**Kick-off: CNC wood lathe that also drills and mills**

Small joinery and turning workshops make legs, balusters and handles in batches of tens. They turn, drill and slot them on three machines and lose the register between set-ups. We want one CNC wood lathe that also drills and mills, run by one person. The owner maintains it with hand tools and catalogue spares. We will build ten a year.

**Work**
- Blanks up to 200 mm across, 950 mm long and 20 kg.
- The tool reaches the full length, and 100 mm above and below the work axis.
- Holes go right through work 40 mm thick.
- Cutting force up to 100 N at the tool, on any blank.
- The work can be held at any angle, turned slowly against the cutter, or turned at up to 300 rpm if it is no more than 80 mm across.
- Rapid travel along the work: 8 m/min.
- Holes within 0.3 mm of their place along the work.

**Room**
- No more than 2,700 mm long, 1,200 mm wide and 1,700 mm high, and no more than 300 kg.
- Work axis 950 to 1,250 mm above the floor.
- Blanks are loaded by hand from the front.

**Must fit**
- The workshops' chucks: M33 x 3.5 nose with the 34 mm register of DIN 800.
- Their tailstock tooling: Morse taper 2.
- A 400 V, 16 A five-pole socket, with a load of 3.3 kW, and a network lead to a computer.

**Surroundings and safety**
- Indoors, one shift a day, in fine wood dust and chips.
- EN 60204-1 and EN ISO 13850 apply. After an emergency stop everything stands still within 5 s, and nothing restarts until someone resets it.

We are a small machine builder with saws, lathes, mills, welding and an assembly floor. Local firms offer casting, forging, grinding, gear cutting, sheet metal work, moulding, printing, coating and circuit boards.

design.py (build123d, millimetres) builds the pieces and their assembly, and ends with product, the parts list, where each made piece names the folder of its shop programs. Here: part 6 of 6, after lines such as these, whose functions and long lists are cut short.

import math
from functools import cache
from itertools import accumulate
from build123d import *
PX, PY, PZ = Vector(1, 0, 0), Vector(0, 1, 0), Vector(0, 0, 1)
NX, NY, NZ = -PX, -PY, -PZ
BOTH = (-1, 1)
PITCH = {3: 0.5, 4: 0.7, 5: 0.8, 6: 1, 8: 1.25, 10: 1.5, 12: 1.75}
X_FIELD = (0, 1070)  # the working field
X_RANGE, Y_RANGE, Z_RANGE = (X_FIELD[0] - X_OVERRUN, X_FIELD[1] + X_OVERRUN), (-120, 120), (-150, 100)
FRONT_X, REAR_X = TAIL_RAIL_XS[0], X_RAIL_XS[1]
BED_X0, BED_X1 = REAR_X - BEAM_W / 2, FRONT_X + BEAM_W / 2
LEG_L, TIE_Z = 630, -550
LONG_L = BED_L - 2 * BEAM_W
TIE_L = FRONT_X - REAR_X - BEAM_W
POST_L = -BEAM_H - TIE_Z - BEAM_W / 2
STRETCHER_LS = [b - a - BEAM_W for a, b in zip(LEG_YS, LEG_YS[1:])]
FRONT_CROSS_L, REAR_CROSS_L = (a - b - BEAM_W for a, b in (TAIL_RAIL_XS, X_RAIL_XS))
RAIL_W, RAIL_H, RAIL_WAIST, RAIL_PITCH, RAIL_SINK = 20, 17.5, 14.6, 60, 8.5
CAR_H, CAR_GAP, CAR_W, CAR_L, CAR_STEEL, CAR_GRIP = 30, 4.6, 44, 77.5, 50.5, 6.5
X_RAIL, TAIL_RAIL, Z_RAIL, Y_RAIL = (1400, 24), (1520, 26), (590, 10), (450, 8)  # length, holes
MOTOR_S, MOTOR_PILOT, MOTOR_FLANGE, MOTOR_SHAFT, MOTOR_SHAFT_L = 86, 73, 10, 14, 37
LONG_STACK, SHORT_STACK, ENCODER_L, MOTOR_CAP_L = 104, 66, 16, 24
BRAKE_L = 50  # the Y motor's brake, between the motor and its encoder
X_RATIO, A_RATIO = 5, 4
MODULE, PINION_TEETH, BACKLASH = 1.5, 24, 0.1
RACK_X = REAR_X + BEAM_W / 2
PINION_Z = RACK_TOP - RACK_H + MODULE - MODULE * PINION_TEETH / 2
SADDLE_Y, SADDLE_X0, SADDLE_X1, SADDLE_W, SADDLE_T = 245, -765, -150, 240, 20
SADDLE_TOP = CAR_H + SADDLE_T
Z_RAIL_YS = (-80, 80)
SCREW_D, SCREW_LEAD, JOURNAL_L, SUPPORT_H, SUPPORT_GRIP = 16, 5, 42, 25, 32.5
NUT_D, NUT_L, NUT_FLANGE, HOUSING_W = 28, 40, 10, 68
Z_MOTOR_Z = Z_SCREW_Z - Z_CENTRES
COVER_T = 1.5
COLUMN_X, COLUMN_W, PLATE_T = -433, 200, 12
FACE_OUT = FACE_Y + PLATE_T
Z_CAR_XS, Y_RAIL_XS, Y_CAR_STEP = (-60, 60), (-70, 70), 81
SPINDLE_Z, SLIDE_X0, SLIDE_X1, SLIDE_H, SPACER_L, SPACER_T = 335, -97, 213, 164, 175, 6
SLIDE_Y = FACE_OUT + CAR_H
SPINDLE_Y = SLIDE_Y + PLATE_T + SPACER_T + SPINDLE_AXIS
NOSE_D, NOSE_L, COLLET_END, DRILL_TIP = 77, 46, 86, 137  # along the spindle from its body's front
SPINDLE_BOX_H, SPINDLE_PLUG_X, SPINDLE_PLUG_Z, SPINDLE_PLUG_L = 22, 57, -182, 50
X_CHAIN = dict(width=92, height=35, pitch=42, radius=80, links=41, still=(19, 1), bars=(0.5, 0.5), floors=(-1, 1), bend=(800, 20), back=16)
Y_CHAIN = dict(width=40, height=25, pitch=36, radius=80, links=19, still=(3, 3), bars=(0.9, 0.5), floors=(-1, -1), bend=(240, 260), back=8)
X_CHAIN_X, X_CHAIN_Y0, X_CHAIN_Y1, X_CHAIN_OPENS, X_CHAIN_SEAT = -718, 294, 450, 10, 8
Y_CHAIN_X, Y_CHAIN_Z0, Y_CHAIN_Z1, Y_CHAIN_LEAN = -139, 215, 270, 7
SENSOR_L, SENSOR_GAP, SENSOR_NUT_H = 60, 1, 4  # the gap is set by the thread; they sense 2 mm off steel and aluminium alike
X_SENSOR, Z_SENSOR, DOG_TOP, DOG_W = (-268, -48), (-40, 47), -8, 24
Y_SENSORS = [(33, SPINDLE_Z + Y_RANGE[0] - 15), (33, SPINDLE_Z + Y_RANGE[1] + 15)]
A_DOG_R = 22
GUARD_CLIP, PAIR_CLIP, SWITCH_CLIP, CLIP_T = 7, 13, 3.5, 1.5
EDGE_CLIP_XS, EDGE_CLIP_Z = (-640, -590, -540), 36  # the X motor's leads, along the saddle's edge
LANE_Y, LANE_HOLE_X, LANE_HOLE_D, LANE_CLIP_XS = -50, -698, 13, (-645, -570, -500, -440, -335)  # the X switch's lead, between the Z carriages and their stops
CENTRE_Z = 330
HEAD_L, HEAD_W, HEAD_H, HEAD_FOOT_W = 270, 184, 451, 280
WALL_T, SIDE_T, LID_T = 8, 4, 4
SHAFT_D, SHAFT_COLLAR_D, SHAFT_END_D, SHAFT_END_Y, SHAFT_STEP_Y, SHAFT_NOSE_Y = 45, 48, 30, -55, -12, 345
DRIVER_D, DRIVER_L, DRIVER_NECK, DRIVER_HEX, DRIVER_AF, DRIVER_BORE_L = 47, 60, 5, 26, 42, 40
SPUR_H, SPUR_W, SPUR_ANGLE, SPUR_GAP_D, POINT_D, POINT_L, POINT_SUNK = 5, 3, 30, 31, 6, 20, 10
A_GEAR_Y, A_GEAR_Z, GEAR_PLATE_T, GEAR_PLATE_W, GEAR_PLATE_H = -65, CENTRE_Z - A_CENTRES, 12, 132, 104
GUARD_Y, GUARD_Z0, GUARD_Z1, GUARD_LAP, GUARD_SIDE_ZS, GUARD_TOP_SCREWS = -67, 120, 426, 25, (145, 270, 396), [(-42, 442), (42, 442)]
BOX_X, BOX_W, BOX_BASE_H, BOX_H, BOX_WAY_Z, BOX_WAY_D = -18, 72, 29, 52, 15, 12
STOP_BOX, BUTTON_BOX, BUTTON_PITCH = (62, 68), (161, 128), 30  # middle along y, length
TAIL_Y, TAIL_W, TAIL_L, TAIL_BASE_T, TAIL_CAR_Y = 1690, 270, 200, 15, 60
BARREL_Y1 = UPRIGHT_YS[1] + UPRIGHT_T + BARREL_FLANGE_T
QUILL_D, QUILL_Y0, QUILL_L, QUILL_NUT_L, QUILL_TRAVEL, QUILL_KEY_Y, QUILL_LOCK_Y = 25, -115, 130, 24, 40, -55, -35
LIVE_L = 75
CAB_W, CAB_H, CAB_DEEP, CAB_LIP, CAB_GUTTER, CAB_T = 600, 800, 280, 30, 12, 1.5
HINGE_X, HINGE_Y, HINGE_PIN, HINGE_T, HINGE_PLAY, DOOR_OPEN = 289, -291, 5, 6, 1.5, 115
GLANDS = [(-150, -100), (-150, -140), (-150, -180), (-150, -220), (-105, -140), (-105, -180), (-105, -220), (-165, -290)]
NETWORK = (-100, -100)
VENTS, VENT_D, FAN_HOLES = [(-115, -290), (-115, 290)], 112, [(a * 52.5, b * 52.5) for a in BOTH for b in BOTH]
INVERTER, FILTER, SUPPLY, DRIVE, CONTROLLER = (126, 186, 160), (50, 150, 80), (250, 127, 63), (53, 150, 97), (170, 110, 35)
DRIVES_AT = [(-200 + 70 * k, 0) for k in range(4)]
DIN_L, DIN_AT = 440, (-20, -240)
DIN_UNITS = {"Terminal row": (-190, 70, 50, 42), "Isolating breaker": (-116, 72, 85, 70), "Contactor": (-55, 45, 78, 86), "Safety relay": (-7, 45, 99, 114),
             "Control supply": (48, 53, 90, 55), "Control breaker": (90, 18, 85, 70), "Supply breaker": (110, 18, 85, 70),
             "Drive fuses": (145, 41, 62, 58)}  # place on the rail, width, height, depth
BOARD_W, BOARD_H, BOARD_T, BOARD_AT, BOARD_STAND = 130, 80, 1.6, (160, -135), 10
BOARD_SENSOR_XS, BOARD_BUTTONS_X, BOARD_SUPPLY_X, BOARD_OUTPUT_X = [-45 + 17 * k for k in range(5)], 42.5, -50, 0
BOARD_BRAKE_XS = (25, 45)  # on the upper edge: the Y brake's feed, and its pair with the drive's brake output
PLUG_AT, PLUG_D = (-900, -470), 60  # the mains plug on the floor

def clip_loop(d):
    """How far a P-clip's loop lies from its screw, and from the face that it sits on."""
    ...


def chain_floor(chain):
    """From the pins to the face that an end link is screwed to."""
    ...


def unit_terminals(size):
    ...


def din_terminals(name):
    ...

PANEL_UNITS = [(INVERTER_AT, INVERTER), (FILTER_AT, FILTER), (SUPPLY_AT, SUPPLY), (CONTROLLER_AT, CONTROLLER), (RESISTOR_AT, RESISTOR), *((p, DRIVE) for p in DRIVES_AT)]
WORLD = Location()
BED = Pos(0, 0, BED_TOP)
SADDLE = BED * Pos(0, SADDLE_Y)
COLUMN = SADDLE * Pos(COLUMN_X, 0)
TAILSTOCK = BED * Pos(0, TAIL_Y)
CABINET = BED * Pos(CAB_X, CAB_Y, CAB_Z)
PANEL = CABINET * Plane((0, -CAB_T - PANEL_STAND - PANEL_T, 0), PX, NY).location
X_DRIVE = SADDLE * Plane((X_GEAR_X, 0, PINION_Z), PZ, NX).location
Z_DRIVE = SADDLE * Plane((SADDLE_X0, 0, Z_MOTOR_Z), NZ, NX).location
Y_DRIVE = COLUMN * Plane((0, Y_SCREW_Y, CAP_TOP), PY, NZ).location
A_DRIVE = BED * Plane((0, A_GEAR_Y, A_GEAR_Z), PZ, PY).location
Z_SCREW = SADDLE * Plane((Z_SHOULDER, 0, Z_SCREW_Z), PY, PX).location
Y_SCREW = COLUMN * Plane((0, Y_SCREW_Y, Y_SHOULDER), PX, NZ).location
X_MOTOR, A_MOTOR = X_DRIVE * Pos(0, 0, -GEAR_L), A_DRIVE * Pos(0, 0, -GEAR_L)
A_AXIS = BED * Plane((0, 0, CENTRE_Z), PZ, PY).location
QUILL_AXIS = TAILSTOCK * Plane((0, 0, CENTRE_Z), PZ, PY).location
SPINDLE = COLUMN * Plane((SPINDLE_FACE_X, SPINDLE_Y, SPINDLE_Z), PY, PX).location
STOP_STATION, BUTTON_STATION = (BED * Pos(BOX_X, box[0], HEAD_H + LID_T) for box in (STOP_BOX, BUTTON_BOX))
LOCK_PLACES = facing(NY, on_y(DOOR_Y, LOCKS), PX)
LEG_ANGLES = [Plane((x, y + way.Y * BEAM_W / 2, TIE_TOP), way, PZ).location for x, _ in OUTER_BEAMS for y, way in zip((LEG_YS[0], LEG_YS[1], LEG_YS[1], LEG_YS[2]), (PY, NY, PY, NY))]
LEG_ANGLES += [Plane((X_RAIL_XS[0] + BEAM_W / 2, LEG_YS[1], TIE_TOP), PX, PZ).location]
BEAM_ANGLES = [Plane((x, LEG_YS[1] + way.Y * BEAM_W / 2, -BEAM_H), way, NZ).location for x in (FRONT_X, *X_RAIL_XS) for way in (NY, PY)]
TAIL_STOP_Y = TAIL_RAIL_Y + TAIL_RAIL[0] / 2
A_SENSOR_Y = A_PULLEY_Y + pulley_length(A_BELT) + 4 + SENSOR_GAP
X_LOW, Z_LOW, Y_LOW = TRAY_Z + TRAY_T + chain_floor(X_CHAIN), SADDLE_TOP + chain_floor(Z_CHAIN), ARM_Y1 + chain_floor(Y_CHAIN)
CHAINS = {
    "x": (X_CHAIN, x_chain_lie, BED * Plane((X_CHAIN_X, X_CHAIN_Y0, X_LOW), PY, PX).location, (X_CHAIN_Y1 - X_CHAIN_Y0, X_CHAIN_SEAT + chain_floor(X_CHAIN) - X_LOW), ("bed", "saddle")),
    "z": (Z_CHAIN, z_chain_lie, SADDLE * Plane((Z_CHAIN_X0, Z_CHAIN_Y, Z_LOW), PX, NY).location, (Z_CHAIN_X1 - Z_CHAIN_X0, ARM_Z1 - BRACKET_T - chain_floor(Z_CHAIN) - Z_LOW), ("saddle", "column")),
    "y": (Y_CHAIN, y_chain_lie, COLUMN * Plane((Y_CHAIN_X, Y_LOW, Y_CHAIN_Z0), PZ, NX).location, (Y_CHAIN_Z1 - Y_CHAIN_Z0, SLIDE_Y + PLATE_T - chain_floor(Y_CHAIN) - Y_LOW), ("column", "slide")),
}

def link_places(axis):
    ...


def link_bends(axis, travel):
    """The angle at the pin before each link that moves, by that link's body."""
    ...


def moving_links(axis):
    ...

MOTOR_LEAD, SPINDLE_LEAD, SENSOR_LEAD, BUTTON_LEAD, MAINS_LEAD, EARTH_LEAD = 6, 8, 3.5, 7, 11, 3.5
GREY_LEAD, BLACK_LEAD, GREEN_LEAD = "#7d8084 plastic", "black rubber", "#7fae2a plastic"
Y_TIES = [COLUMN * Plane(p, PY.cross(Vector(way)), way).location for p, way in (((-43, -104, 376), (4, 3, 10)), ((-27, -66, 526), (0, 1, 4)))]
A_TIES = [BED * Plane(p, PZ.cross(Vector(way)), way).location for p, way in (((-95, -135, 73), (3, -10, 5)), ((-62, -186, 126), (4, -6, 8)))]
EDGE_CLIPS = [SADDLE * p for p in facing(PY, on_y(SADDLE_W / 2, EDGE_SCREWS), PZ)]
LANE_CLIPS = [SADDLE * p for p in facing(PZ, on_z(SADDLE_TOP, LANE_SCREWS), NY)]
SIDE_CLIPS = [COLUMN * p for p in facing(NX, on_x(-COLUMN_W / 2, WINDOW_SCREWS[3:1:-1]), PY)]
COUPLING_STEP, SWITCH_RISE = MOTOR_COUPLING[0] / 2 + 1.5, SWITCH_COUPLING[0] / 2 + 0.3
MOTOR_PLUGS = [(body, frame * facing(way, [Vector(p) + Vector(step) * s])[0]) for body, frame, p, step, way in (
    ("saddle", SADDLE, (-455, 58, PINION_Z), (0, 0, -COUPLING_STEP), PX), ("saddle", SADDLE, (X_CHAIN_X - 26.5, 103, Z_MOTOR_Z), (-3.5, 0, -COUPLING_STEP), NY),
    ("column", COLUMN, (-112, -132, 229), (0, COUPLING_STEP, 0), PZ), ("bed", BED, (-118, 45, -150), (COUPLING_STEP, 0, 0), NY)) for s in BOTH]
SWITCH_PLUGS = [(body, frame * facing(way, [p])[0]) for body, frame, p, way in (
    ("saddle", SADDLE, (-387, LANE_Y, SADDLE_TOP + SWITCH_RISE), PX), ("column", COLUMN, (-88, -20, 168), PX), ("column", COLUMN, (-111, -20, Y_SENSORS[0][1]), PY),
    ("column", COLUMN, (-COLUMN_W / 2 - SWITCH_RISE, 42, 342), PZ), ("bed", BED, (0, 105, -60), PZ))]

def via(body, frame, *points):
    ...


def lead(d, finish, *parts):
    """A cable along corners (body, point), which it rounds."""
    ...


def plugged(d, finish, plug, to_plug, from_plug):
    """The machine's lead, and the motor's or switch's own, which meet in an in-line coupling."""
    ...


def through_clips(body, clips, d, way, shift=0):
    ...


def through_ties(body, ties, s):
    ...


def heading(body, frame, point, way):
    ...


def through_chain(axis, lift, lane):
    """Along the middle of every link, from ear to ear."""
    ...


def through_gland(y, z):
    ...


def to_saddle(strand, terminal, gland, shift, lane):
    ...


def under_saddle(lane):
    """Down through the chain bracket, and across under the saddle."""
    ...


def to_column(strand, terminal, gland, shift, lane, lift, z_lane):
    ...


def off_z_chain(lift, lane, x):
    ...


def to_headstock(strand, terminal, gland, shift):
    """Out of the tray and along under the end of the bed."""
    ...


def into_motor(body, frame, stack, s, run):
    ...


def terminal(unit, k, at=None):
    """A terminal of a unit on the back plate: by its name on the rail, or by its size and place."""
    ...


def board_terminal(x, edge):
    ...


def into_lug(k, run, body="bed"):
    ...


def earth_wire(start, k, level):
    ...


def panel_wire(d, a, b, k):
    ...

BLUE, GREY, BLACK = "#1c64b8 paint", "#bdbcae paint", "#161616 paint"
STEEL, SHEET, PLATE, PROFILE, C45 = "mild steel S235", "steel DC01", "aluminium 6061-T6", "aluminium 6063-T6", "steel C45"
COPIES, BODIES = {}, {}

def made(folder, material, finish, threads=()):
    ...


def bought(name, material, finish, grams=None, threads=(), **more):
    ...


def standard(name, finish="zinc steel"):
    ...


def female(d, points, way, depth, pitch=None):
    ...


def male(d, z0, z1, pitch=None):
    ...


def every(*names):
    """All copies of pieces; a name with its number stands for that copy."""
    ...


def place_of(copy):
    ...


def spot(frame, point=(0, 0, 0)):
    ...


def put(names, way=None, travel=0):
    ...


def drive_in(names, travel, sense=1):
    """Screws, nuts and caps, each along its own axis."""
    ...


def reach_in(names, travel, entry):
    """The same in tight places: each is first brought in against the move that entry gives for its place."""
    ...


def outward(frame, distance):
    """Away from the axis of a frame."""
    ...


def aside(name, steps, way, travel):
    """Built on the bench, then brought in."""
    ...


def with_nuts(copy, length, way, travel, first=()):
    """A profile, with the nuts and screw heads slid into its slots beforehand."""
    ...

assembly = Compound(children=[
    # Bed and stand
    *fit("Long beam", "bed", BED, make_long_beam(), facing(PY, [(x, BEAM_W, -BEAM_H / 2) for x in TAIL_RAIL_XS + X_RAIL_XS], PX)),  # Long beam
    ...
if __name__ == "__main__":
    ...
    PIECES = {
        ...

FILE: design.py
        "Mains filter": bought("mains filter, three phases and neutral, 400/230 V 16 A", "steel", "zinc steel", 600),
        "Drive supply": bought("enclosed power supply 48 V 1000 W, 21 A, input 230 V", "aluminium", "aluminium", 1900),
        "Stepper drive": bought("closed-loop stepper drive 30 to 80 V, 8.2 A peak, with alarm and brake outputs", "aluminium", BLACK, 570),
        "Motion controller": bought("four-axis Ethernet motion controller 24 V, step and direction, with stop input", "aluminium", "aluminium", 450),
        "Brake resistor": bought("aluminium-cased brake resistor 250 ohm, 2 kJ a stop, with thermal switch", "aluminium", "aluminium", 300),
        "Unit screw": standard("ISO7380 M4x8"),
        "DIN rail": bought("top-hat rail 35 x 7.5, 440 long", "steel", "zinc steel"),
        "DIN rail screw": standard("ISO7380 M4x6"),
        "Terminal row": bought("clip-on terminal blocks, row of 16: four 2.5 mm2 for phases and neutral, two 4 mm2 for earth, ten 1.5 mm2 for the 24 V cores", "PA6 V0", "light grey plastic", 120),
        "Isolating breaker": bought("clip-on isolating circuit breaker C16, three poles and neutral, 400 V", "PA6 V0", "white plastic", 450),
        "Contactor": bought("clip-on contactor 18 A with mirror contact, coil 24 V with suppressor", "PA6 V0", "#3a3d42 plastic", 370),
        "Safety relay": bought("clip-on two-channel safety relay 24 V, monitored reset, three instant and two delayed contacts", "PA6 V0", "#f2c718 plastic", 320),
        "Control breaker": bought("clip-on circuit breaker C3, one pole and neutral, 230 V", "PA6 V0", "white plastic", 120),
        "Supply breaker": bought("clip-on circuit breaker C10, one pole and neutral, 230 V", "PA6 V0", "white plastic", 120),
        "Drive fuses": bought("clip-on fuse terminals, row of 4 with bridge and return, fuses T8 A for 63 V DC", "PA6 V0", "black plastic", 90),
        "Control supply": bought("clip-on power supply 24 V 60 W, 2.5 A, input 230 V", "PC V0", "#3a3d42 plastic", 190),
        "Earth stud": bought("weld stud M6 x 12, ISO 13918 PT, steel 4.8, copper plated", STEEL, "copper", None, male(6, 2, 12)),
        "Earth lug": bought("bare ring terminal 4 mm2, M6", "copper", "tin"),
        "Earth washer": standard("ISO7089 M6"),
        "Earth nut": standard("ISO7040 M6"),
        "Earth screw": standard("ISO4762 M6x8"),
        "Frame earth bolt": standard("ISO4762 M6x25"),
        "Bond washer": bought("large washer ISO 7093 M6", "steel", "zinc steel"),
        "Bond screw": standard("ISO4762 M6x14"),
        "Board standoff": bought("hexagon standoff M3 x 10, male and female", "brass", "brass", None, male(3, 0, -5) + female(3, [(0, 0, BOARD_STAND)], PZ, 7.2)),
        "Interface board": made("interface_board", "FR4", "green"),
        "Board screw": standard("ISO4762 M3x6"),
        "Motor lead clip": bought("P-clip for 13 mm cable, M5", "steel", "zinc steel"),
        "Switch lead clip": bought("P-clip for 3.5 mm cable, M5", "steel", "zinc steel"),
        "Clip screw, thread lock": standard("ISO7380 M5x10"),
        "Lead tie": bought("cable tie 4.8 x 120, nylon, 220 N", "PA6", "black plastic", flexible=True),
        "Motor lead coupling": bought("in-line plug and socket, 3 mm pitch, 6 poles, keyed and latching, 250 V 8.5 A, with boots", "PA6", "black plastic", 8),
        "Encoder lead coupling": bought("in-line plug and socket, 3 mm pitch, 8 poles, keyed and latching, 250 V 5 A, with boots", "PA6", "black plastic", 9),
        "Switch lead coupling": bought("in-line plug and socket, 2 mm pitch, 3 poles, keyed and latching, 100 V 3 A, with boots", "PA6", "black plastic", 3),
    }

    def motor(axis):
        return [f"{axis} motor", f"{axis} motor rotor", f"{axis} encoder", f"{axis} motor cap"]

    def gearbox(axis):
        return [f"{axis} gearbox", f"{axis} gearbox output", f"{axis} gearbox input"]

    def screw_unit(axis, toward):
        """A ball screw with its nut housing and supports; toward: from its fixed end to its floating end."""
        return (put([f"{axis} ball screw", f"{axis} ball nut"]) + put(f"{axis} nut housing", toward, 350) + drive_in(f"{axis} nut screw", 25)
                + put([f"{axis} fixed support", f"{axis} fixed bearing races"], -toward, 90) + put(f"{axis} screw lock nut", -toward, 60)
                + put(f"{axis} screw key", Plane(place_of(f"{axis} screw key-1")).x_dir, 30)
                + put([f"{axis} floating support", f"{axis} floating bearing race"], toward, 30) + put(f"{axis} circlip", toward, 15))

    def earthed(k):
        return [step for part in ("stud", "lug", "washer", "nut") for step in drive_in(f"Earth {part}-{k}", 15)]

    def sideways(place):
        return PX * (FRONT_X + 100 - place.position.X) if place.position.X > 0 else NX * (place.position.X - REAR_X + 100) if place.position.X < RACK_X else NX * 200

    # Set screws, stop screws, switch dogs and the plain nuts of buffers and vents go in with thread lock.
    # The connecting screws go in loose and are tightened through the key holes once their heads lie in the slots; the order has them tight from the start
    # Each endless belt is hung round its flanged pulley on the bench, and slides with it onto the pulley that has no flanges while the drive is slack.
    # The centres are brought in line by the play of the headstock's bolts and by the shims under the tailstock's uprights.
    # Each second rail is tightened once its carriages have run it parallel to the master rail; the order has it tight from the start
    stand = [step for k in range(1, 7) for step in with_nuts(f"Leg-{k}", LEG_L, PZ, 50, put(f"Foot lock nut-{k}", NZ, 20) + put(f"Levelling foot-{k}", NZ, 60))]
    stand += [step for k in (1, 2, 3) for step in with_nuts(f"Tie-{k}", TIE_L, PZ, 520, drive_in([f"Tie screw-{2 * k - 1}", f"Tie screw-{2 * k}"], 35))]
    stand += [step for name, length in zip(("Near", "Far"), STRETCHER_LS) for k in (1, 2) for step in with_nuts(f"{name} stretcher-{k}", length, PZ, 520)]
    stand += with_nuts("Middle post-1", POST_L, PZ, 30)
    low, under = len(LEG_ANGLES), len(LEG_ANGLES) + len(BEAM_ANGLES)
    brackets, bracket_screws = every("Corner bracket", "Gusset bracket"), every("Bracket screw")
    stand += put(brackets[:low], PZ, 520) + put(bracket_screws[:2 * low:2], PZ, 520) + reach_in(bracket_screws[1:2 * low:2], 60, lambda _: PZ * 500)
    bed = [step for k in (1, 2, 3, 4) for step in with_nuts(f"Long beam-{k}", LONG_L, PZ, 100)]
    bed += with_nuts("End beam-1", BED_X1 - BED_X0, NY, 70) + with_nuts("End beam-2", BED_X1 - BED_X0, PY, 70)
    bed += [step for k in (1, 2, 3) for step in with_nuts(f"Front cross member-{k}", FRONT_CROSS_L, PZ, 100)] + with_nuts("Rear cross member-1", REAR_CROSS_L, PZ, 100)
    bed += reach_in(brackets[low:under], 10, sideways) + reach_in(bracket_screws[2 * low:2 * under], 60, sideways)
    bed += put(brackets[under:], PZ, 100) + reach_in(bracket_screws[2 * under:], 55, lambda _: PZ * 100)
    bed += [step for names in ("Bond washer", ["Earth lug-7", "Earth lug-8"], "Earth lug-9", "Bond screw") for step in reach_in(names, 20, lambda _: NX * 200)]
    bed += put(["Corner plate-1", "Corner plate-2"], PX, 20) + put(["Corner plate-3", "Corner plate-4"], NX, 20) + drive_in("Corner screw", 25)
    bed += put(["X rail", "Tailstock rail"], PZ, 30) + drive_in("Bed rail screw", 35) + drive_in("Bed rail cap", 6)
    bed += put("Rack", PX, 30) + drive_in("Rack screw", 40) + put("Switch dog", NX, 20) + drive_in("Dog screw", 30)
    bed += aside("tray", put("Cable tray") + earthed(4), NX, 30) + drive_in("Tray screw", 20)

    saddle = put(["X carriage", "X carriage ends"], NY, 320) + aside("saddle plate", put("Saddle") + drive_in("X home switch", 70) + drive_in("X switch nut", 40), PZ, 80) + drive_in("X carriage screw", 30)
    saddle += aside("x drive", put(gearbox("X")) + put("Gearbox hanger", NX, 55) + reach_in("X gearbox screw", 23, outward(X_DRIVE, 60)) + put("Pinion", NX, 40) + drive_in("Pinion set screw", 12)
                    + put(motor("X"), PX, 45) + drive_in("X motor screw", 110), NZ, 150) + drive_in("Hanger screw", 35)
    saddle += drive_in("Z rail pin", 15) + put("Z rail", PZ, 30) + drive_in("Z rail screw", 35) + drive_in("Z rail cap", 6) + drive_in(["Z switch dog screw", "Z stop buffer"], 20) + drive_in("Z stop screw", 35) + put(["Z carriage", "Z carriage ends"], NX, 430)
    saddle += aside("z screw unit", screw_unit("Z", PX), PZ, 60) + drive_in("Z support screw", 50)
    saddle += aside("z drive", put(motor("Z")) + put("Saddle end plate", NX, 45) + drive_in("Z motor washer", 5) + drive_in("Z motor bolt", 35) + drive_in("Z motor nut", 110), NX, 150) + drive_in("End plate screw", 25)
    saddle += put("Z screw pulley", NX, 35) + drive_in("Z screw pulley set screw", 15)
    saddle += aside("z belt", put("Z motor pulley") + [{"put": ["Z belt-1"], "in_place": "wound"}], NX, 35) + drive_in("Z motor pulley set screw", 15)
    saddle += drive_in("Z cover standoff", 15) + put("Z belt cover", NX, 40) + drive_in("Z cover screw", 15)
    saddle += put("X chain bracket", PY, 20) + drive_in("X bracket screw, thread lock", 15) + put("Chain shelf", NY, 20) + drive_in("Shelf screw, thread lock", 15)
    saddle += put("Buffer bracket", PZ, 80) + drive_in("Buffer bracket screw", 80) + put("Buffer-1", PY, 20) + put("Buffer-2", NY, 20) + drive_in("Buffer nut", 15, -1)
    clips, clip_screws, on_column = every("Motor lead clip", "Switch lead clip"), every("Clip screw, thread lock"), -len(SIDE_CLIPS)
    saddle += drive_in(clips[:on_column], 10) + drive_in(clip_screws[:on_column], 12) + put("Switch lead coupling-1", PZ, 15)

    column = put("Riser", PZ, 30) + drive_in("Z carriage screw", 25) + drive_in("Riser dowel", 20)
    face = aside("pinned face", put("Column face") + drive_in(["Face dowel", "Y rail pin"], 20), PZ, 20)
    column += aside("column frame", put("Column base") + face + put("Column side", NY, 20) + drive_in(["Column foot screw", "Column face screw"], 30), PZ, 30)
    column += drive_in("Column base screw", 30) + drive_in("Z home switch", 70) + put("Y rail", PY, 25) + drive_in("Y rail screw", 35) + drive_in("Y rail cap", 6)
    column += put(["Y carriage", "Y carriage ends"], PZ, 350) + drive_in("Grease nipple", 10) + drive_in("Y stop buffer", 20) + drive_in("Y stop screw", 35)
    column += aside("y screw unit", screw_unit("Y", NZ) + put("Coupling screw hub", PZ, 30) + drive_in("Screw hub set screw", 20) + put("Coupling spider", PZ, 25), NY, 240)
    column += drive_in("Y support screw", 50) + drive_in("Y home switch", 70) + reach_in("Column switch nut-1", 12, lambda _: NY * 220) + reach_in(every("Column switch nut")[1:], 56, lambda _: NY * 180)
    column += aside("y drive", put(motor("Y") + ["Y brake"]) + put("Column cap", NZ, 45) + drive_in("Y motor bolt", 45) + drive_in("Y motor washer", 140 + BRAKE_L) + drive_in("Y motor nut", 140 + BRAKE_L) + put("Coupling motor hub", NZ, 30)
                    + drive_in("Motor hub set screw", 20), PZ, 60) + drive_in("Column cap washer", 5) + drive_in("Column cap screw", 30)
    column += put("Slide", PY, 20) + drive_in(["Y carriage screw", "Y housing screw"], 25) + put(["Spindle spacer", "Y chain plate"], PY, 15) + drive_in("Y chain plate screw, thread lock", 15)
    column += put(["Spindle motor", "Spindle nose", "Spindle fan cover", "Spindle shaft"], PY, 30) + drive_in("Spindle washer", 100) + drive_in("Spindle bolt", 100) + drive_in("Spindle plug", 20)
    column += put("Collet", PX, 30) + put("Twist drill", PX, 35) + put("Collet nut", PX, 80)
    column += put("Column cover", NY, 60) + drive_in("Column cover screw", 12) + put("Window cover", PX, 10) + drive_in("Window screw", 15)
    column += put("Chain arm", NX, 20) + drive_in("Chain arm screw, thread lock", 15) + drive_in(clips[on_column:], 10) + drive_in(clip_screws[on_column:], 12)
    column += [{"put": ["X chain fixed end-1"], "path": [[0, 0, 50], [-150, 0, 0]]}] + put("X chain moving end", NX, 150)
    column += put(["Z chain fixed end", "Z chain moving end"], NY, 80) + put(["Y chain fixed end", "Y chain moving end"], NX, 80)
    column += drive_in("Chain end bolt", 50) + drive_in("Chain end nut", 10)
    column += [{"put": [link], "in_place": "opened"} for link in every("X chain link", "Z chain link", "Y chain link")]  # the cheeks spring over the pins

    head = put("Headstock foot") + put(["Drive wall", "Nose wall"], PZ, 20) + put("Headstock side-1", NX, 20) + put("Headstock side-2", PX, 20) + put("Lid lug", PZ, 15)
    head += drive_in("Bearing housing", 30) + drive_in("Rear housing screw", 20) + drive_in("A home switch", 70) + drive_in("A switch nut", 50)
    head += aside("shaft", put("Headstock shaft") + put(["Bearing inner ring-1", "Bearing outer ring-1"], NY, 340) + put("Bearing sleeve", NY, 320), PY, 350)
    head += put(["Bearing inner ring-2", "Bearing outer ring-2"], NY, 80) + put("Shaft lock nut", NY, 60)
    head += aside("sealed cover", put("Nose cover") + put("Lip seal", PY, 12), PY, 110) + drive_in("Nose cover screw", 30)
    head += aside("driver", put("Drive centre") + put("Centre point", PY, 20), PY, 40) + drive_in("Drive centre set screw", 15) + put("Shaft key", PZ, 10) + put("Shaft pulley", NY, 50) + drive_in("Shaft pulley set screw", 15)
    head += drive_in("Gearbox post", 20)
    head += aside("a drive", put(gearbox("A")) + put("Gearbox plate", PY, 55) + reach_in("A gearbox screw", 20, outward(A_DRIVE, 60)) + put("Gearbox pulley", PY, 45) + drive_in(["Gearbox pulley set screw", "A switch dog screw"], 20)
                  + put(motor("A"), NY, 45) + drive_in("A motor screw", 150) + [{"put": ["A belt-1"], "in_place": "wound"}], NY, 70)
    head += drive_in("Post washer", 260) + drive_in("Post screw", 280) + put("Belt guard", PZ, 340) + put("Guard floor", NY, 80) + put("Cable clip", NX, 10) + drive_in("Guard screw", 15)
    head += put("Headstock lid", PZ, 10) + drive_in("Lid screw", 15) + put("Stop box base", PZ, 10) + put("Box grommet", PY, 10) + put("Button box base", PY, 10) + drive_in("Box screw", 35) + drive_in("Box gland", 15)
    head += put(["Stop box lid", "Stop button body", "Emergency stop mushroom"], PZ, 30) + put(["Button box lid", "Button body", "Start button", "Halt button", "Pause button"], PZ, 30)
    headstock = aside("headstock", head + drive_in("Box lid screw", 40), PZ, 60) + drive_in("Foot washer", 5) + drive_in("Foot bolt", 30)

    tail = put("Tailstock base") + put("Tailstock shim", PZ, 5) + put("Tailstock upright", PZ, 20) + put("Tailstock web", PX, 90) + drive_in(["Upright screw", "Web screw"], 40) + put("Tailstock barrel", PY, 140)
    tail += put("Quill", NY, 120) + drive_in("Quill key screw", 20) + put("Feed screw", PY, 110) + put("Barrel cap", PY, 45) + drive_in("Barrel screw", 45)
    tail += put("Handwheel", PY, 30) + drive_in("Handwheel set screw", 15) + drive_in("Quill lock lever", 20) + put(["Live centre", "Live centre point"], NY, 75)
    tailstock = put(["Tailstock carriage", "Tailstock carriage ends", "Rail clamp"], PY, 260) + drive_in("Rail clamp lever", 30) + aside("tailstock body", tail, PZ, 40)
    tailstock += drive_in("Tailstock carriage screw", 25) + drive_in("Tailstock stop", 20) + drive_in("Tailstock stop screw", 30)

    def from_front(_):
        return NY * 320

    box = put("Cabinet shell") + put("Cabinet end-1", PZ, 50) + put("Cabinet end-2", NZ, 50) + put("Hinge lug", NY, 15) + put("Back plate standoff", NY, 20) + drive_in("Standoff screw", 15)
    box += earthed(1) + earthed(2) + drive_in(["Motor lead gland", "Switch lead gland", "Cabinet gland", "Network socket"], 25) + drive_in("Gland lock nut", 25) + drive_in("Vent filter", 15) + reach_in("Cabinet fan", 100, from_front) + drive_in(["Fan screw", "Grille screw"], 45)
    box += reach_in("Vent nut", 100, from_front)
    panel = put("Back plate") + put(["Spindle inverter", "Mains filter", "Drive supply", "Stepper drive", "Motion controller", "Brake resistor", "DIN rail", "Earth lug-5", "Board standoff"], NY, 15)
    panel += put("Interface board", NY, 10) + drive_in(["Unit screw", "DIN rail screw", "Earth screw", "Board screw"], 12) + put(list(DIN_UNITS), NX, DIN_L)
    door = put("Door") + earthed(3) + put("Door seal", PY, 25) + put("Lock gasket", NY, 10) + put(["Lock housing", "Lock insert"], NY, 30) + put("Lock nut", PY, 30) + put("Lock cam", PY, 10) + drive_in("Cam screw", 12)
    cabinet = drive_in("Cabinet spacer", 15) + aside("cabinet", box, NY, 60) + drive_in("Cabinet washer", 320) + drive_in("Cabinet bolt", 320)
    cabinet += drive_in("Earth lug-6", 320) + drive_in("Frame earth bolt", 320) + aside("wired panel", panel, NY, 300) + drive_in("Back plate screw", 15)
    cabinet += [{"group": "fitted door", "steps": door}, {"put": ["@fitted door"], "path": [[14, 0, 0], [0, -60, 0]]}] + drive_in("Hinge pin", 15) + put("Mains plug", PZ, 70)
    leads = []
    for kind in ("Motor", "Encoder"):
        x_lead, z_lead, y_lead, a_lead = every(f"{kind} lead coupling")
        leads += put(x_lead, PY, 35) + [{"put": [z_lead], "path": [[0, 60, 0], [-250, 0, 0]]}] + put(y_lead, NZ, 35) + put(a_lead, NZ, 35)
    leads += [step for copy, way in zip(every("Switch lead coupling")[1:], (NX, NX, NX, NZ)) for step in put(copy, way, 35)]
    leads += [{"put": every("Cable tie", "Lead tie"), "in_place": "tied"}]

    def pressed_caps(caps, rails):
        count = len(every(caps)) // len(every(rails))
        return [[cap, every(rails)[k // count], "press"] for k, cap in enumerate(every(caps))]

    bed_rails = [rail for name, size in (("X rail", X_RAIL), ("Tailstock rail", TAIL_RAIL)) for rail in every(name) for _ in range(size[1])]
    joins = [[cap, rail, "press"] for cap, rail in zip(every("Bed rail cap"), bed_rails)] + pressed_caps("Z rail cap", "Z rail") + pressed_caps("Y rail cap", "Y rail")
    joins += [[wall, "Headstock foot-1", "weld"] for wall in every("Drive wall", "Nose wall", "Headstock side")]  # MAG fillets, dressed outside
    joins += [[side, wall, "weld"] for side in every("Headstock side") for wall in every("Drive wall", "Nose wall")]
    joins += [[lug, side, "weld"] for lug, side in zip(every("Lid lug"), every("Headstock side"))]
    joins += [[end, "Cabinet shell-1", "weld"] for end in every("Cabinet end")] + [[lug, end, "weld"] for lug, end in zip(every("Hinge lug"), every("Cabinet end"))]  # TIG
    joins += [[stud, sheet, "weld"] for stud, sheet in zip(every("Earth stud"), ("Cabinet shell-1", "Cabinet shell-1", "Door-1", "Cable tray-1"))]  # capacitor discharge
    joins += [[pin, lug, "press"] for pin, lug in zip(every("Hinge pin"), every("Hinge lug"))] + [["Door seal-1", "Door-1", "glue"]]
    joins += [["Lip seal-1", "Nose cover-1", "press"], ["Centre point-1", "Drive centre-1", "press"], ["Shaft key-1", "Headstock shaft-1", "press"], ["Twist drill-1", "Collet-1", "clamp"]]
    joins += [["Live centre-1", "Quill-1", "press"]]  # a self-holding taper, pushed home by hand
    joins += [[pin, f"Riser-{k // 2 + 1}", "press"] for k, pin in enumerate(every("Riser dowel"))] + [[pin, "Saddle-1", "press"] for pin in every("Z rail pin")]
    joins += [[pin, "Column face-1", "press"] for pin in every("Face dowel", "Y rail pin")]
    joins += [[f"{axis} {part}-1", f"{axis} ball screw-1", "press"] for axis in "ZY" for part in ("floating bearing race", "screw key")] + [[f"{unit}-1", "DIN rail-1", "clamp"] for unit in DIN_UNITS]

    def hinge(name, on, frame, axis, point=(0, 0, 0), **more):
        return {"name": name, "type": "hinge", "on": on, "moves": more.pop("moves", name), "at": spot(frame, point), "axis": list(axis), **more}

    def slide(name, on, moves, frame, point, axis, travel, **more):
        return {"name": name, "type": "slide", "on": on, "moves": moves, "at": spot(frame, point), "axis": list(axis), "range": list(travel), **more}

    def chain_hinges(axis):
        chain, _, frame, _, (fixed, _) = CHAINS[axis]
        links, drawn, most = moving_links(axis), link_bends(axis, 0), max(math.degrees(chain["pitch"] / chain["radius"]) + 2, 30)
        return [hinge(body, before, links[body], Plane(frame).z_dir, limp=True, range=[round(-(1 if before == fixed else chain["back"]) - drawn[body], 1), round(most - drawn[body], 1)])
                for before, body in zip([fixed, *links], links)]

    def rolled(axis, travel):
        """How a chain lies at a travel; its first hinge and one near its end find their own angles."""
        drawn = link_bends(axis, 0)
        own = [list(drawn)[k] for k in (0, -3)]
        return {body: round(angle - drawn[body], 2) for body, angle in link_bends(axis, travel).items() if body not in own}

    def run(*blocks):
        """Blocks of a program, (seconds, targets), in short straight moves with the chains rolling along and the spindle running."""
        here, steps = dict.fromkeys(("x", "y", "z", "a", "spindle"), 0), []
        for seconds, targets in blocks:
            targets = {**targets, "spindle": here["spindle"] + 1500 * seconds}
            count = max(math.ceil(abs(targets.get(axis, here[axis]) - here[axis]) / (0.7 * chain["pitch"])) for axis, (chain, *_) in CHAINS.items())
            for k in range(1, count + 1):
                move = {joint: round(here[joint] + (target - here[joint]) * k / count, 2) for joint, target in targets.items()}
                bends = {body: angle for axis in CHAINS if axis in move for body, angle in rolled(axis, move[axis]).items()}
                steps.append({"move": move | bends, "seconds": round(seconds / count, 3), "steady": True})
            here |= targets
        return steps

    TAIL_RANGE = (SHAFT_NOSE_Y + DRIVER_L + POINT_L - POINT_SUNK - (TAIL_Y + QUILL_Y0 - LIVE_L), TAIL_STOP_Y - TAIL_Y - TAIL_CAR_Y - CAR_L / 2)

    # Mains, 400 V three-phase with neutral, 16 A: plug, mains lead, terminal row, four-pole isolating breaker, filter; from there the spindle inverter (2.2 kW, set to give no more than 1.9).
    # 230 V, each between a phase and the neutral behind the filter: control breaker (C3) to the 24 V supply; supply breaker (C10) and contactor to the 48 V supply.
    # Earth: from the terminal row, a wire each to the cabinet, the back plate and the rear leg, whose slot nut bites through the anodising; straps from that leg
    #   to the rear beam and the cable tray, and from the cabinet to its door; and a core of every motor lead to its housing.
    # 48 V, 21 A: drive supply, by 4 mm2 to the drive fuses, and from each of these (T8 A) by 1 mm2 to its stepper drive (8.2 A peak in the motor's phases).
    # 24 V, 2.5 A: control supply, to the motion controller, safety relay, interface board with its switches and buttons, Y brake (0.5 A) and fan.
    # X, Z, Y and A motors (6 A): stepper drives 1 to 4, each by a motor lead and an encoder lead; X and Z through the X chain, Y through the X and Z chains,
    #   A along the end of the bed. Step, direction and alarm run between each drive and the controller.
    # Y brake: fed from the contactor's coil line, so that a stop closes it at once, through a relay on the interface board that the Y drive's brake output
    #   closes once the motor holds; its two cores take the free poles of the Y encoder lead. The other axes have no brake.
    # Spindle (4.6 A): inverter, by a shielded lead through all three chains to the plug on its terminal box; its speed is set by the controller.
    # Home and limit switches X, Z, Y low, Y high and A: inputs 1 to 5 of the interface board. Start, halt and pause: inputs 6 to 8, by the button lead.
    # Every motor, encoder and switch has a short lead of its own, which plugs into the machine's lead at a keyed in-line coupling.
    # Emergency stop: two normally closed channels in the button lead to the safety relay. At once it drops the contactor, opens the controller's stop input
    #   (program and spindle command are cancelled) and opens the inverter's quick-stop input, which brakes the spindle into the brake resistor in 3 s;
    #   its delayed contacts take the inverter's torque off after 4 s.
    # Reset: freeing the mushroom starts nothing. The relay closes again only when the pause button is pressed and let go, by that button's second contact in series
    #   with the contactor's mirror contact, so a welded pole bars it; the machine must then be homed and started.
    # The brake resistor's thermal switch, normally closed, has a pair of its own to the inverter's fault input: when it opens, the spindle coasts and the program stops.
    drive_x, drive_z, drive_y, drive_a = ([terminal(DRIVE, k, at) for k in range(4)] for at in DRIVES_AT)
    inverter, mains_filter, supply, controller, resistor = ([terminal(size, k, at) for k in range(len(unit_terminals(size)))] for at, size in PANEL_UNITS[:5])
    row, breaker, contactor, relay, control, control_breaker, supply_breaker, fuses = ([terminal(name, k) for k in range(len(din_terminals(name)))] for name in DIN_UNITS)
    switch = [board_terminal(x, -1) for x in BOARD_SENSOR_XS]
    five = [(4 * math.cos(k * math.tau / 5), 4 * math.sin(k * math.tau / 5)) for k in range(5)]
    chain_top, clip = X_CHAIN_SEAT + chain_floor(X_CHAIN), (-HEAD_W / 2 - COVER_T - clip_loop(GUARD_CLIP)[1], WALL_T / 2 + clip_loop(GUARD_CLIP)[0])
    edge_y, edge_z = SADDLE_W / 2 + clip_loop(PAIR_CLIP)[1], EDGE_CLIP_Z + clip_loop(PAIR_CLIP)[0]
    x_switch, z_switch, y_low_switch, y_high_switch, a_switch = SWITCH_PLUGS
    y_switch_x = -HOUSING_W / 2 - SENSOR_GAP - SENSOR_L
    cables = []

    for k, s in enumerate(BOTH):
        pair, lane, apart = (0, s * 3.2), 29.5 + s * 3.5, s * COUPLING_STEP
        x_plug, z_plug, y_plug, a_plug = MOTOR_PLUGS[k::2]
        drop = -512 - s * 3.2
        cables += [
            *plugged(MOTOR_LEAD, GREY_LEAD, x_plug,
                     [to_saddle(k, drive_x[k], 3, pair, lane), via("saddle", SADDLE, (X_CHAIN_X + lane, 178, chain_top), (X_CHAIN_X + lane, edge_y, edge_z - s * 3.2)),
                      through_clips("saddle", EDGE_CLIPS, PAIR_CLIP, PX, -s * 3.2), via("saddle", SADDLE, (drop + 4, edge_y, edge_z - s * 3.2), (drop, edge_y, PINION_Z - apart), (drop, 58, PINION_Z - apart))],
                     [heading("saddle", X_MOTOR, (s * 7, MOTOR_S / 2 + 4.6, -SHORT_STACK - 2), PX)]),
            *plugged(MOTOR_LEAD, GREY_LEAD, z_plug,
                     [to_saddle(2 + k, drive_z[k], 2, pair, 3 - lane), via("saddle", SADDLE, (X_CHAIN_X + 3 - lane, 178, chain_top), (X_CHAIN_X + 3 - lane, 160, Z_MOTOR_Z - apart))],
                     [into_motor("saddle", Z_DRIVE, SHORT_STACK, s, 47.5 + s * 3.5)]),
            *plugged(MOTOR_LEAD, BLACK_LEAD, y_plug,
                     [to_column(4 + k, drive_y[k], 1, pair, s * 3.5 - 1.5, -2, 2 + s * 3.2), off_z_chain(-2, 2 + s * 3.2, -202), via("column", COLUMN, (-170 + s * 3.2, -170, 150), (-112, apart - 132, 150))],
                     [through_ties("column", Y_TIES, s), via("column", COLUMN, (-26 + s * 3.2, -52, 582), (-54 + s * 3.2, -20, 640)), into_motor("column", Y_DRIVE, LONG_STACK + BRAKE_L, s, 42 + BRAKE_L)]),
            *plugged(MOTOR_LEAD, BLACK_LEAD, a_plug, [to_headstock(6 + k, drive_a[k], 0, pair), via("bed", BED, (apart - 118, 122.5 + s * 3.5, -150))],
                     [via("bed", BED, (-118 + s * 3.2, -30, -150), (-118 + s * 3.2, -30, 20)), through_ties("bed", A_TIES, s), into_motor("bed", A_MOTOR, LONG_STACK, s, 45)])]
    cables += [
        lead(SPINDLE_LEAD, "#b9bbb8 plastic", to_column(14, inverter[-1], 6, (0, 0), -14, 0.5, -9.5), off_z_chain(0.5, -9.5, -230),
             via("column", COLUMN, (-230, Y_LOW, 170), (Y_CHAIN_X, Y_LOW, 160)), through_chain("y", 0, 0),
             via("slide", COLUMN, (Y_CHAIN_X, SLIDE_Y + PLATE_T - chain_floor(Y_CHAIN), 215), (Y_CHAIN_X, SPINDLE_Y + SPINDLE_PLUG_X, 215)),
             via("slide", SPINDLE, (SPINDLE_PLUG_X, 0, -300)), [("slide", (SPINDLE * Pos(SPINDLE_PLUG_X, 0, SPINDLE_PLUG_Z - z)).position, PX) for z in (SPINDLE_PLUG_L, 20)]),
        *plugged(SENSOR_LEAD, BLACK_LEAD, x_switch,
                 [to_saddle(8, switch[0], 4, five[0], LANE_HOLE_X - X_CHAIN_X), under_saddle(LANE_HOLE_X - X_CHAIN_X), via("saddle", SADDLE, (LANE_HOLE_X, LANE_Y, 8)),
                  heading("saddle", SADDLE, (LANE_HOLE_X, LANE_Y, SADDLE_TOP - 3), PZ), heading("saddle", SADDLE, (LANE_HOLE_X + 15, LANE_Y, SADDLE_TOP + 12), PX),
                  through_clips("saddle", LANE_CLIPS[:-1], SWITCH_CLIP, PX)],
                 [through_clips("saddle", LANE_CLIPS[-1:], SWITCH_CLIP, PX),
                  via("saddle", SADDLE, *[(X_SENSOR[0] - x, X_SENSOR[1], z) for x, z in ((46, 53), (32, 82), (0, 82), (0, DOG_TOP + SENSOR_GAP + SENSOR_L))])]),
        *plugged(SENSOR_LEAD, BLACK_LEAD, z_switch, [to_column(9, switch[1], 4, five[1], 8, 4, -1), off_z_chain(4, -1, -200), via("column", COLUMN, (-190, -150, 174), (-145, -20, 170))],
                 [via("column", COLUMN, (Z_SENSOR[0], -20, 168), (*Z_SENSOR, 165), (*Z_SENSOR, SADDLE_TOP + 6 + SENSOR_GAP + SENSOR_L))]),
        *plugged(SENSOR_LEAD, BLACK_LEAD, y_low_switch, [to_column(10, switch[2], 4, five[2], 12, 4, 3.5), off_z_chain(4, 3.5, -200), via("column", COLUMN, (-190, -150, 186), (-111, -105, 188))],
                 [via("column", COLUMN, (-111, *Y_SENSORS[0]), (y_switch_x, *Y_SENSORS[0]))]),
        *plugged(SENSOR_LEAD, BLACK_LEAD, y_high_switch,
                 [to_column(11, switch[3], 4, five[3], 16, 4, 8), off_z_chain(4, 8, -200), via("column", COLUMN, (-190, -150, 180), (-111, -105, 181), (-105, 42, 181)),
                  through_clips("column", SIDE_CLIPS[:1], SWITCH_CLIP, PZ)],
                 [through_clips("column", SIDE_CLIPS[1:], SWITCH_CLIP, PZ), heading("column", COLUMN, (-113, 35, Y_SENSORS[1][1] - 13), PZ),
                  heading("column", COLUMN, (-COLUMN_W / 2, *Y_SENSORS[1]), PX), via("column", COLUMN, (y_switch_x, *Y_SENSORS[1]))]),
        *plugged(SENSOR_LEAD, BLACK_LEAD, a_switch, [to_headstock(12, switch[4], 4, five[4]), via("bed", BED, (0, 105, -170))],
                 [via("bed", BED, (0, 105, A_GEAR_Z + A_DOG_R), (0, A_SENSOR_Y + SENSOR_L, A_GEAR_Z + A_DOG_R))]),
        lead(BUTTON_LEAD, GREY_LEAD, to_headstock(13, row[-1], 5, (0, 0)), via("bed", BED, (-168, 110, -170), (-180, 118, 125), (-146, 62, 125), (-141, 55, 62), (*clip, 62)),
             [("bed", (BED * Pos(*clip, z)).position, PZ) for z in (GUARD_SIDE_ZS[0] - 7, GUARD_SIDE_ZS[-1] + 7)], [("bed", (STOP_STATION * Pos(x, y, z)).position, way) for x, y, z, way in ((-93, -24, -6, Vector(0, 3, 3)), (-60, 0, 15.5, PX), (-11, 0, 15.5, PX))]),
        lead(BUTTON_LEAD, GREY_LEAD, via("bed", STOP_STATION, (0, 11, BOX_WAY_Z)), via("bed", BUTTON_STATION, (0, -BUTTON_PITCH - 11, BOX_WAY_Z))),
        lead(MAINS_LEAD, BLACK_LEAD, via("bed", PANEL, row[6]), via("bed", CABINET, (row[6].X, *GLANDS[7])), through_gland(*GLANDS[7]), via("bed", BED, (-880, -180, -580)), via("bed", WORLD, (PLUG_AT[0], -250, PLUG_D / 2), (*PLUG_AT, PLUG_D / 2))),
        lead(5, GREY_LEAD, via("bed", CABINET, (-CAB_W / 2 - 28, *NETWORK), (-CAB_W / 2 - 150, NETWORK[0], -85)), via("bed", WORLD, (-840, -130, 200), (-830, -140, 2.5), (-830, -420, 2.5))),  # to the computer
        lead(5, GREY_LEAD, via("bed", CABINET, (20 - CAB_W / 2, *NETWORK), (42 - CAB_W / 2, *NETWORK)), via("bed", PANEL, (-258, NETWORK[1] - 18, 150), controller[0] + PZ * 120, controller[0])),
        lead(3.5, BLACK_LEAD, via("bed", PANEL, control[4], control[4] + PZ * 55), via("bed", CABINET, (CAB_W / 2 - CAB_T - 25, *VENTS[0]))),
    ]
    wires = [(8, row[10], breaker[2]), (8, breaker[9], mains_filter[0]), (7, mains_filter[1], inverter[0]), (5, inverter[2], resistor[-1]),  # 400 V, the first two with the neutral
             (6, mains_filter[2], supply_breaker[0]), (6, supply_breaker[1], contactor[5]), (6, contactor[1], supply[0]),  # 230 V, phase and neutral
             (6, mains_filter[3], control_breaker[0]), (5, control_breaker[1], control[0]),
             (8, supply[-1], fuses[0]), *[(6, fuses[4 + k], drive[2]) for k, drive in enumerate((drive_x, drive_z, drive_y, drive_a))],  # 48 V
             *[(5, controller[2 + 2 * k], drive[3]) for k, drive in enumerate((drive_x, drive_z, drive_y, drive_a))],
             (4, control[5], controller[11]), (4, control[7], board_terminal(BOARD_SUPPLY_X, 1)), (4, control[9], relay[0]),  # 24 V
             (4, row[4], relay[1]), (4, row[5], contactor[2]), (4, contactor[6], relay[4]),  # the stop's two channels; the reset, by way of the mirror contact
             (4, relay[2], contactor[3]), (4, relay[5], controller[12]), (4, relay[6], inverter[5]), (4, relay[3], inverter[4]),  # coil, stop input, quick stop; delayed torque-off
             (5, row[12], board_terminal(BOARD_BUTTONS_X, -1)), (6, board_terminal(BOARD_OUTPUT_X, 1), controller[14]), (5, controller[17], inverter[7]),
             (4, resistor[-3], inverter[9]),  # the thermal switch
             (4, contactor[7], board_terminal(BOARD_BRAKE_XS[0], 1)), (5, terminal(DRIVE, 4, DRIVES_AT[2]), board_terminal(BOARD_BRAKE_XS[1], 1))]  # the Y brake
    cables += [earth_wire(row[0], 0, 150), earth_wire(row[1], 4, 70), earth_wire(row[2], 5, 90),
               lead(EARTH_LEAD, GREEN_LEAD, into_lug(1, 60)[::-1], via("bed", CABINET, (245, -255, -290)), into_lug(2, 60, "door")),
               lead(EARTH_LEAD, GREEN_LEAD, into_lug(6, 30)[::-1], into_lug(7, 30)), lead(EARTH_LEAD, GREEN_LEAD, into_lug(8, 30)[::-1], into_lug(3, 30))]
    cables += [panel_wire(d, a, b, k) for k, (d, a, b) in enumerate(wires)]

    product = {
        "name": "CNC wood lathe, drill and mill with a travelling column",
        "yearly": 10,
        "pieces": PIECES,
        "bodies": BODIES,
        "joins": joins,
        "joints": [
            slide("x", "bed", "saddle", SADDLE, (REAR_X, 0, RAIL_H), PY, X_RANGE),
            slide("z", "saddle", "column", COLUMN, (0, Z_RAIL_YS[0], SADDLE_TOP + RAIL_H), PX, Z_RANGE, after={"x": 30}),  # at home the tool faces the drive centre, which it must leave before a full plunge
            slide("y", "column", "slide", COLUMN, (Y_RAIL_XS[1], FACE_OUT + RAIL_H, SPINDLE_Z), PZ, Y_RANGE),
            hinge("spindle", "slide", SPINDLE, PX),
            hinge("a", "bed", A_AXIS, PY, (0, 0, HEAD_L / 2), moves="a shaft"),
            hinge("x pinion", "saddle", X_DRIVE, PX), hinge("x rotor", "saddle", X_MOTOR, PX),
            hinge("z screw", "saddle", Z_SCREW, PX), hinge("z rotor", "saddle", Z_DRIVE, PX),
            hinge("y screw", "column", Y_SCREW, PZ),
            hinge("a pulley", "bed", A_DRIVE, PY), hinge("a rotor", "bed", A_MOTOR, PY),
            slide("tailstock", "bed", "tailstock", TAILSTOCK, (FRONT_X, 0, RAIL_H), PY, TAIL_RANGE, after={"clamp lever": 90, "rear clamp lever": 90}, holds_by=["Rail clamp lever-1", "Tailstock rail-1"]),
            # The three levers' ranges are the quarter turn that frees them; they would unscrew further
            {**hinge("clamp lever", "tailstock", place_of("Rail clamp lever-1"), PX, (0, 0, 10)), "type": "screw", "pitch": PITCH[8], "range": [0, 90]},
            {**hinge("rear clamp lever", "tailstock", place_of("Rail clamp lever-2"), PX, (0, 0, 10)), "type": "screw", "pitch": PITCH[8], "range": [0, 90]},
            {**hinge("quill lock", "tailstock", place_of("Quill lock lever-1"), PX, (0, 0, 5)), "type": "screw", "pitch": PITCH[8], "range": [0, 90]},
            hinge("handwheel", "tailstock", QUILL_AXIS, NY, (0, 0, BARREL_Y1), range=[0, 360 * QUILL_TRAVEL / PITCH[12]], after={"quill lock": 90}),
            slide("quill", "tailstock", "quill", QUILL_AXIS, (0, 0, QUILL_KEY_Y), NY, (0, QUILL_TRAVEL), after={"quill lock": 90}),  # without the stroke that ejects
            hinge("live point", "quill", QUILL_AXIS, PY, (0, 0, QUILL_Y0 - 25)),
            hinge("door", "bed", CABINET, PZ, (HINGE_X, HINGE_Y, 0), range=[0, DOOR_OPEN], after={"lower lock": 90, "upper lock": 90}),
            hinge("lower lock", "door", CABINET * LOCK_PLACES[0], NY, holds_by=["Lock cam-1", "Cabinet shell-1"]),
            hinge("upper lock", "door", CABINET * LOCK_PLACES[1], NY, holds_by=["Lock cam-2", "Cabinet shell-1"]),
            *[joint for axis in CHAINS for joint in chain_hinges(axis)],
        ],
        "stops": [  # each range ends where its buffer is first touched; the rubber and polyurethane ones give a few mm more
                  {"joint": "tailstock", "at": TAIL_RANGE[0], "between": ["Live centre point-1", "Centre point-1"]},
                  {"joint": "tailstock", "at": TAIL_RANGE[1], "between": ["Tailstock carriage ends-2", "Tailstock stop-1"]},
                  *[{"joint": "x", "at": at, "between": ["Saddle-1", stop]} for at, stop in zip(X_RANGE, every("Buffer"))],
                  *[{"joint": "z", "at": at, "between": ["Z nut housing-1", stop]} for at, stop in zip(Z_RANGE, every("Z stop buffer")[::2])],
                  *[{"joint": "y", "at": at, "between": ["Y nut housing-1", stop]} for at, stop in zip(Y_RANGE, every("Y stop buffer"))],
                  {"joint": "quill", "at": 0, "between": ["Live centre-1", "Feed screw-1"]},
                  {"joint": "door", "at": DOOR_OPEN, "between": ["Door-1", "Hinge lug-1"]}],
        "couples": [  # the gearboxes' teeth and the nuts' balls are inside bought units
            {"follows": "x pinion", "drive": "x", "ratio": 360 / (math.pi * MODULE * PINION_TEETH), "between": ["Pinion-1", "Rack-1"]},
            {"follows": "x rotor", "drive": "x pinion", "ratio": X_RATIO, "between": ["X gearbox input-1", "X gearbox output-1"], "unit": True},
            {"follows": "z screw", "drive": "z", "ratio": -360 / SCREW_LEAD, "between": ["Z ball screw-1", "Z ball nut-1"], "unit": True},
            {"follows": "z rotor", "drive": "z screw", "between": ["Z motor pulley-1", "Z screw pulley-1"], "belt": "Z belt-1"},
            {"follows": "y screw", "drive": "y", "ratio": -360 / SCREW_LEAD, "between": ["Y ball screw-1", "Y ball nut-1"], "unit": True},
            {"follows": "a pulley", "drive": "a", "between": ["Gearbox pulley-1", "Shaft pulley-1"], "belt": "A belt-1"},
            {"follows": "a rotor", "drive": "a pulley", "ratio": A_RATIO, "between": ["A gearbox input-1", "A gearbox output-1"], "unit": True},
            {"follows": "quill", "drive": "handwheel", "ratio": PITCH[12] / 360, "left": True, "between": ["Quill-1", "Feed screw-1"]},
        ],
        # The X stepper is rated at half of its holding torque, the others at a third, up to 600 rpm. A gives its 11 N m up to 150 rpm and half of that at 300
        # The spindle gives its 1.17 N m up to about 12000 rpm and 0.8 N m at 18000, since its inverter is set to 1.9 kW at most.
        # Without power, the Y motor's brake holds 4 N m against the 0.09 N m that the slide's weight puts on its screw.
        "drives": [
            {"joint": "x", "by": ["X motor-1", "X motor rotor-1"], "rated": 590, "peak": 1180, "speed": 133},
            {"joint": "z", "by": ["Z motor-1", "Z motor rotor-1"], "rated": 1600, "peak": 2800, "speed": 50},
            {"joint": "y", "by": ["Y motor-1", "Y motor rotor-1"], "rated": 3000, "peak": 5000, "speed": 50},
            {"joint": "a", "by": ["A motor-1", "A motor rotor-1"], "rated": 11, "peak": 30, "speed": 1800},
            {"joint": "spindle", "by": ["Spindle motor-1", "Spindle shaft-1"], "rated": 1.17, "peak": 1.75, "speed": 108000},
        ],
        "tools": [{"on": "Twist drill-1", "at": spot(SPINDLE, (0, 0, DRILL_TIP)), "payload_kg": 1},
                  {"on": "Drive centre-1", "at": spot(A_AXIS, (0, 0, SHAFT_NOSE_Y + DRIVER_L)), "payload_kg": 20}],
        "loops": [{"between": [list(moving_links(axis))[-1], ends[1]], "at": spot(link_places(axis)[-chain["still"][1]]), "axis": list(Plane(frame).z_dir)}
                  for axis, (chain, _, frame, _, ends) in CHAINS.items()],
        "cables": cables,
        "order": stand + bed + saddle + column + headstock + tailstock + cabinet + leads,
        "show": run(
            (0.5, {"x": 120, "y": CENTRE_Z - SPINDLE_Z}), (0.5, {"z": Z_RANGE[1]}), (0.4, {"z": 0}), (0.4, {"x": 200, "a": 90, "z": 45}),
            (2.2, {"x": X_FIELD[1], "a": 630}), (0.7, {"z": Z_RANGE[0], "y": Y_RANGE[1]}), (1, {"x": 500, "y": Y_RANGE[0]}), (0.9, {"x": 0, "z": 0, "y": 0, "a": 720})),
        "spec": {"grams": 231000, "volts": 400, "watts": 3300, "loads": [{"on": "Twist drill-1", "newtons": 100, "way": [0, 1, 0]}]},
    }
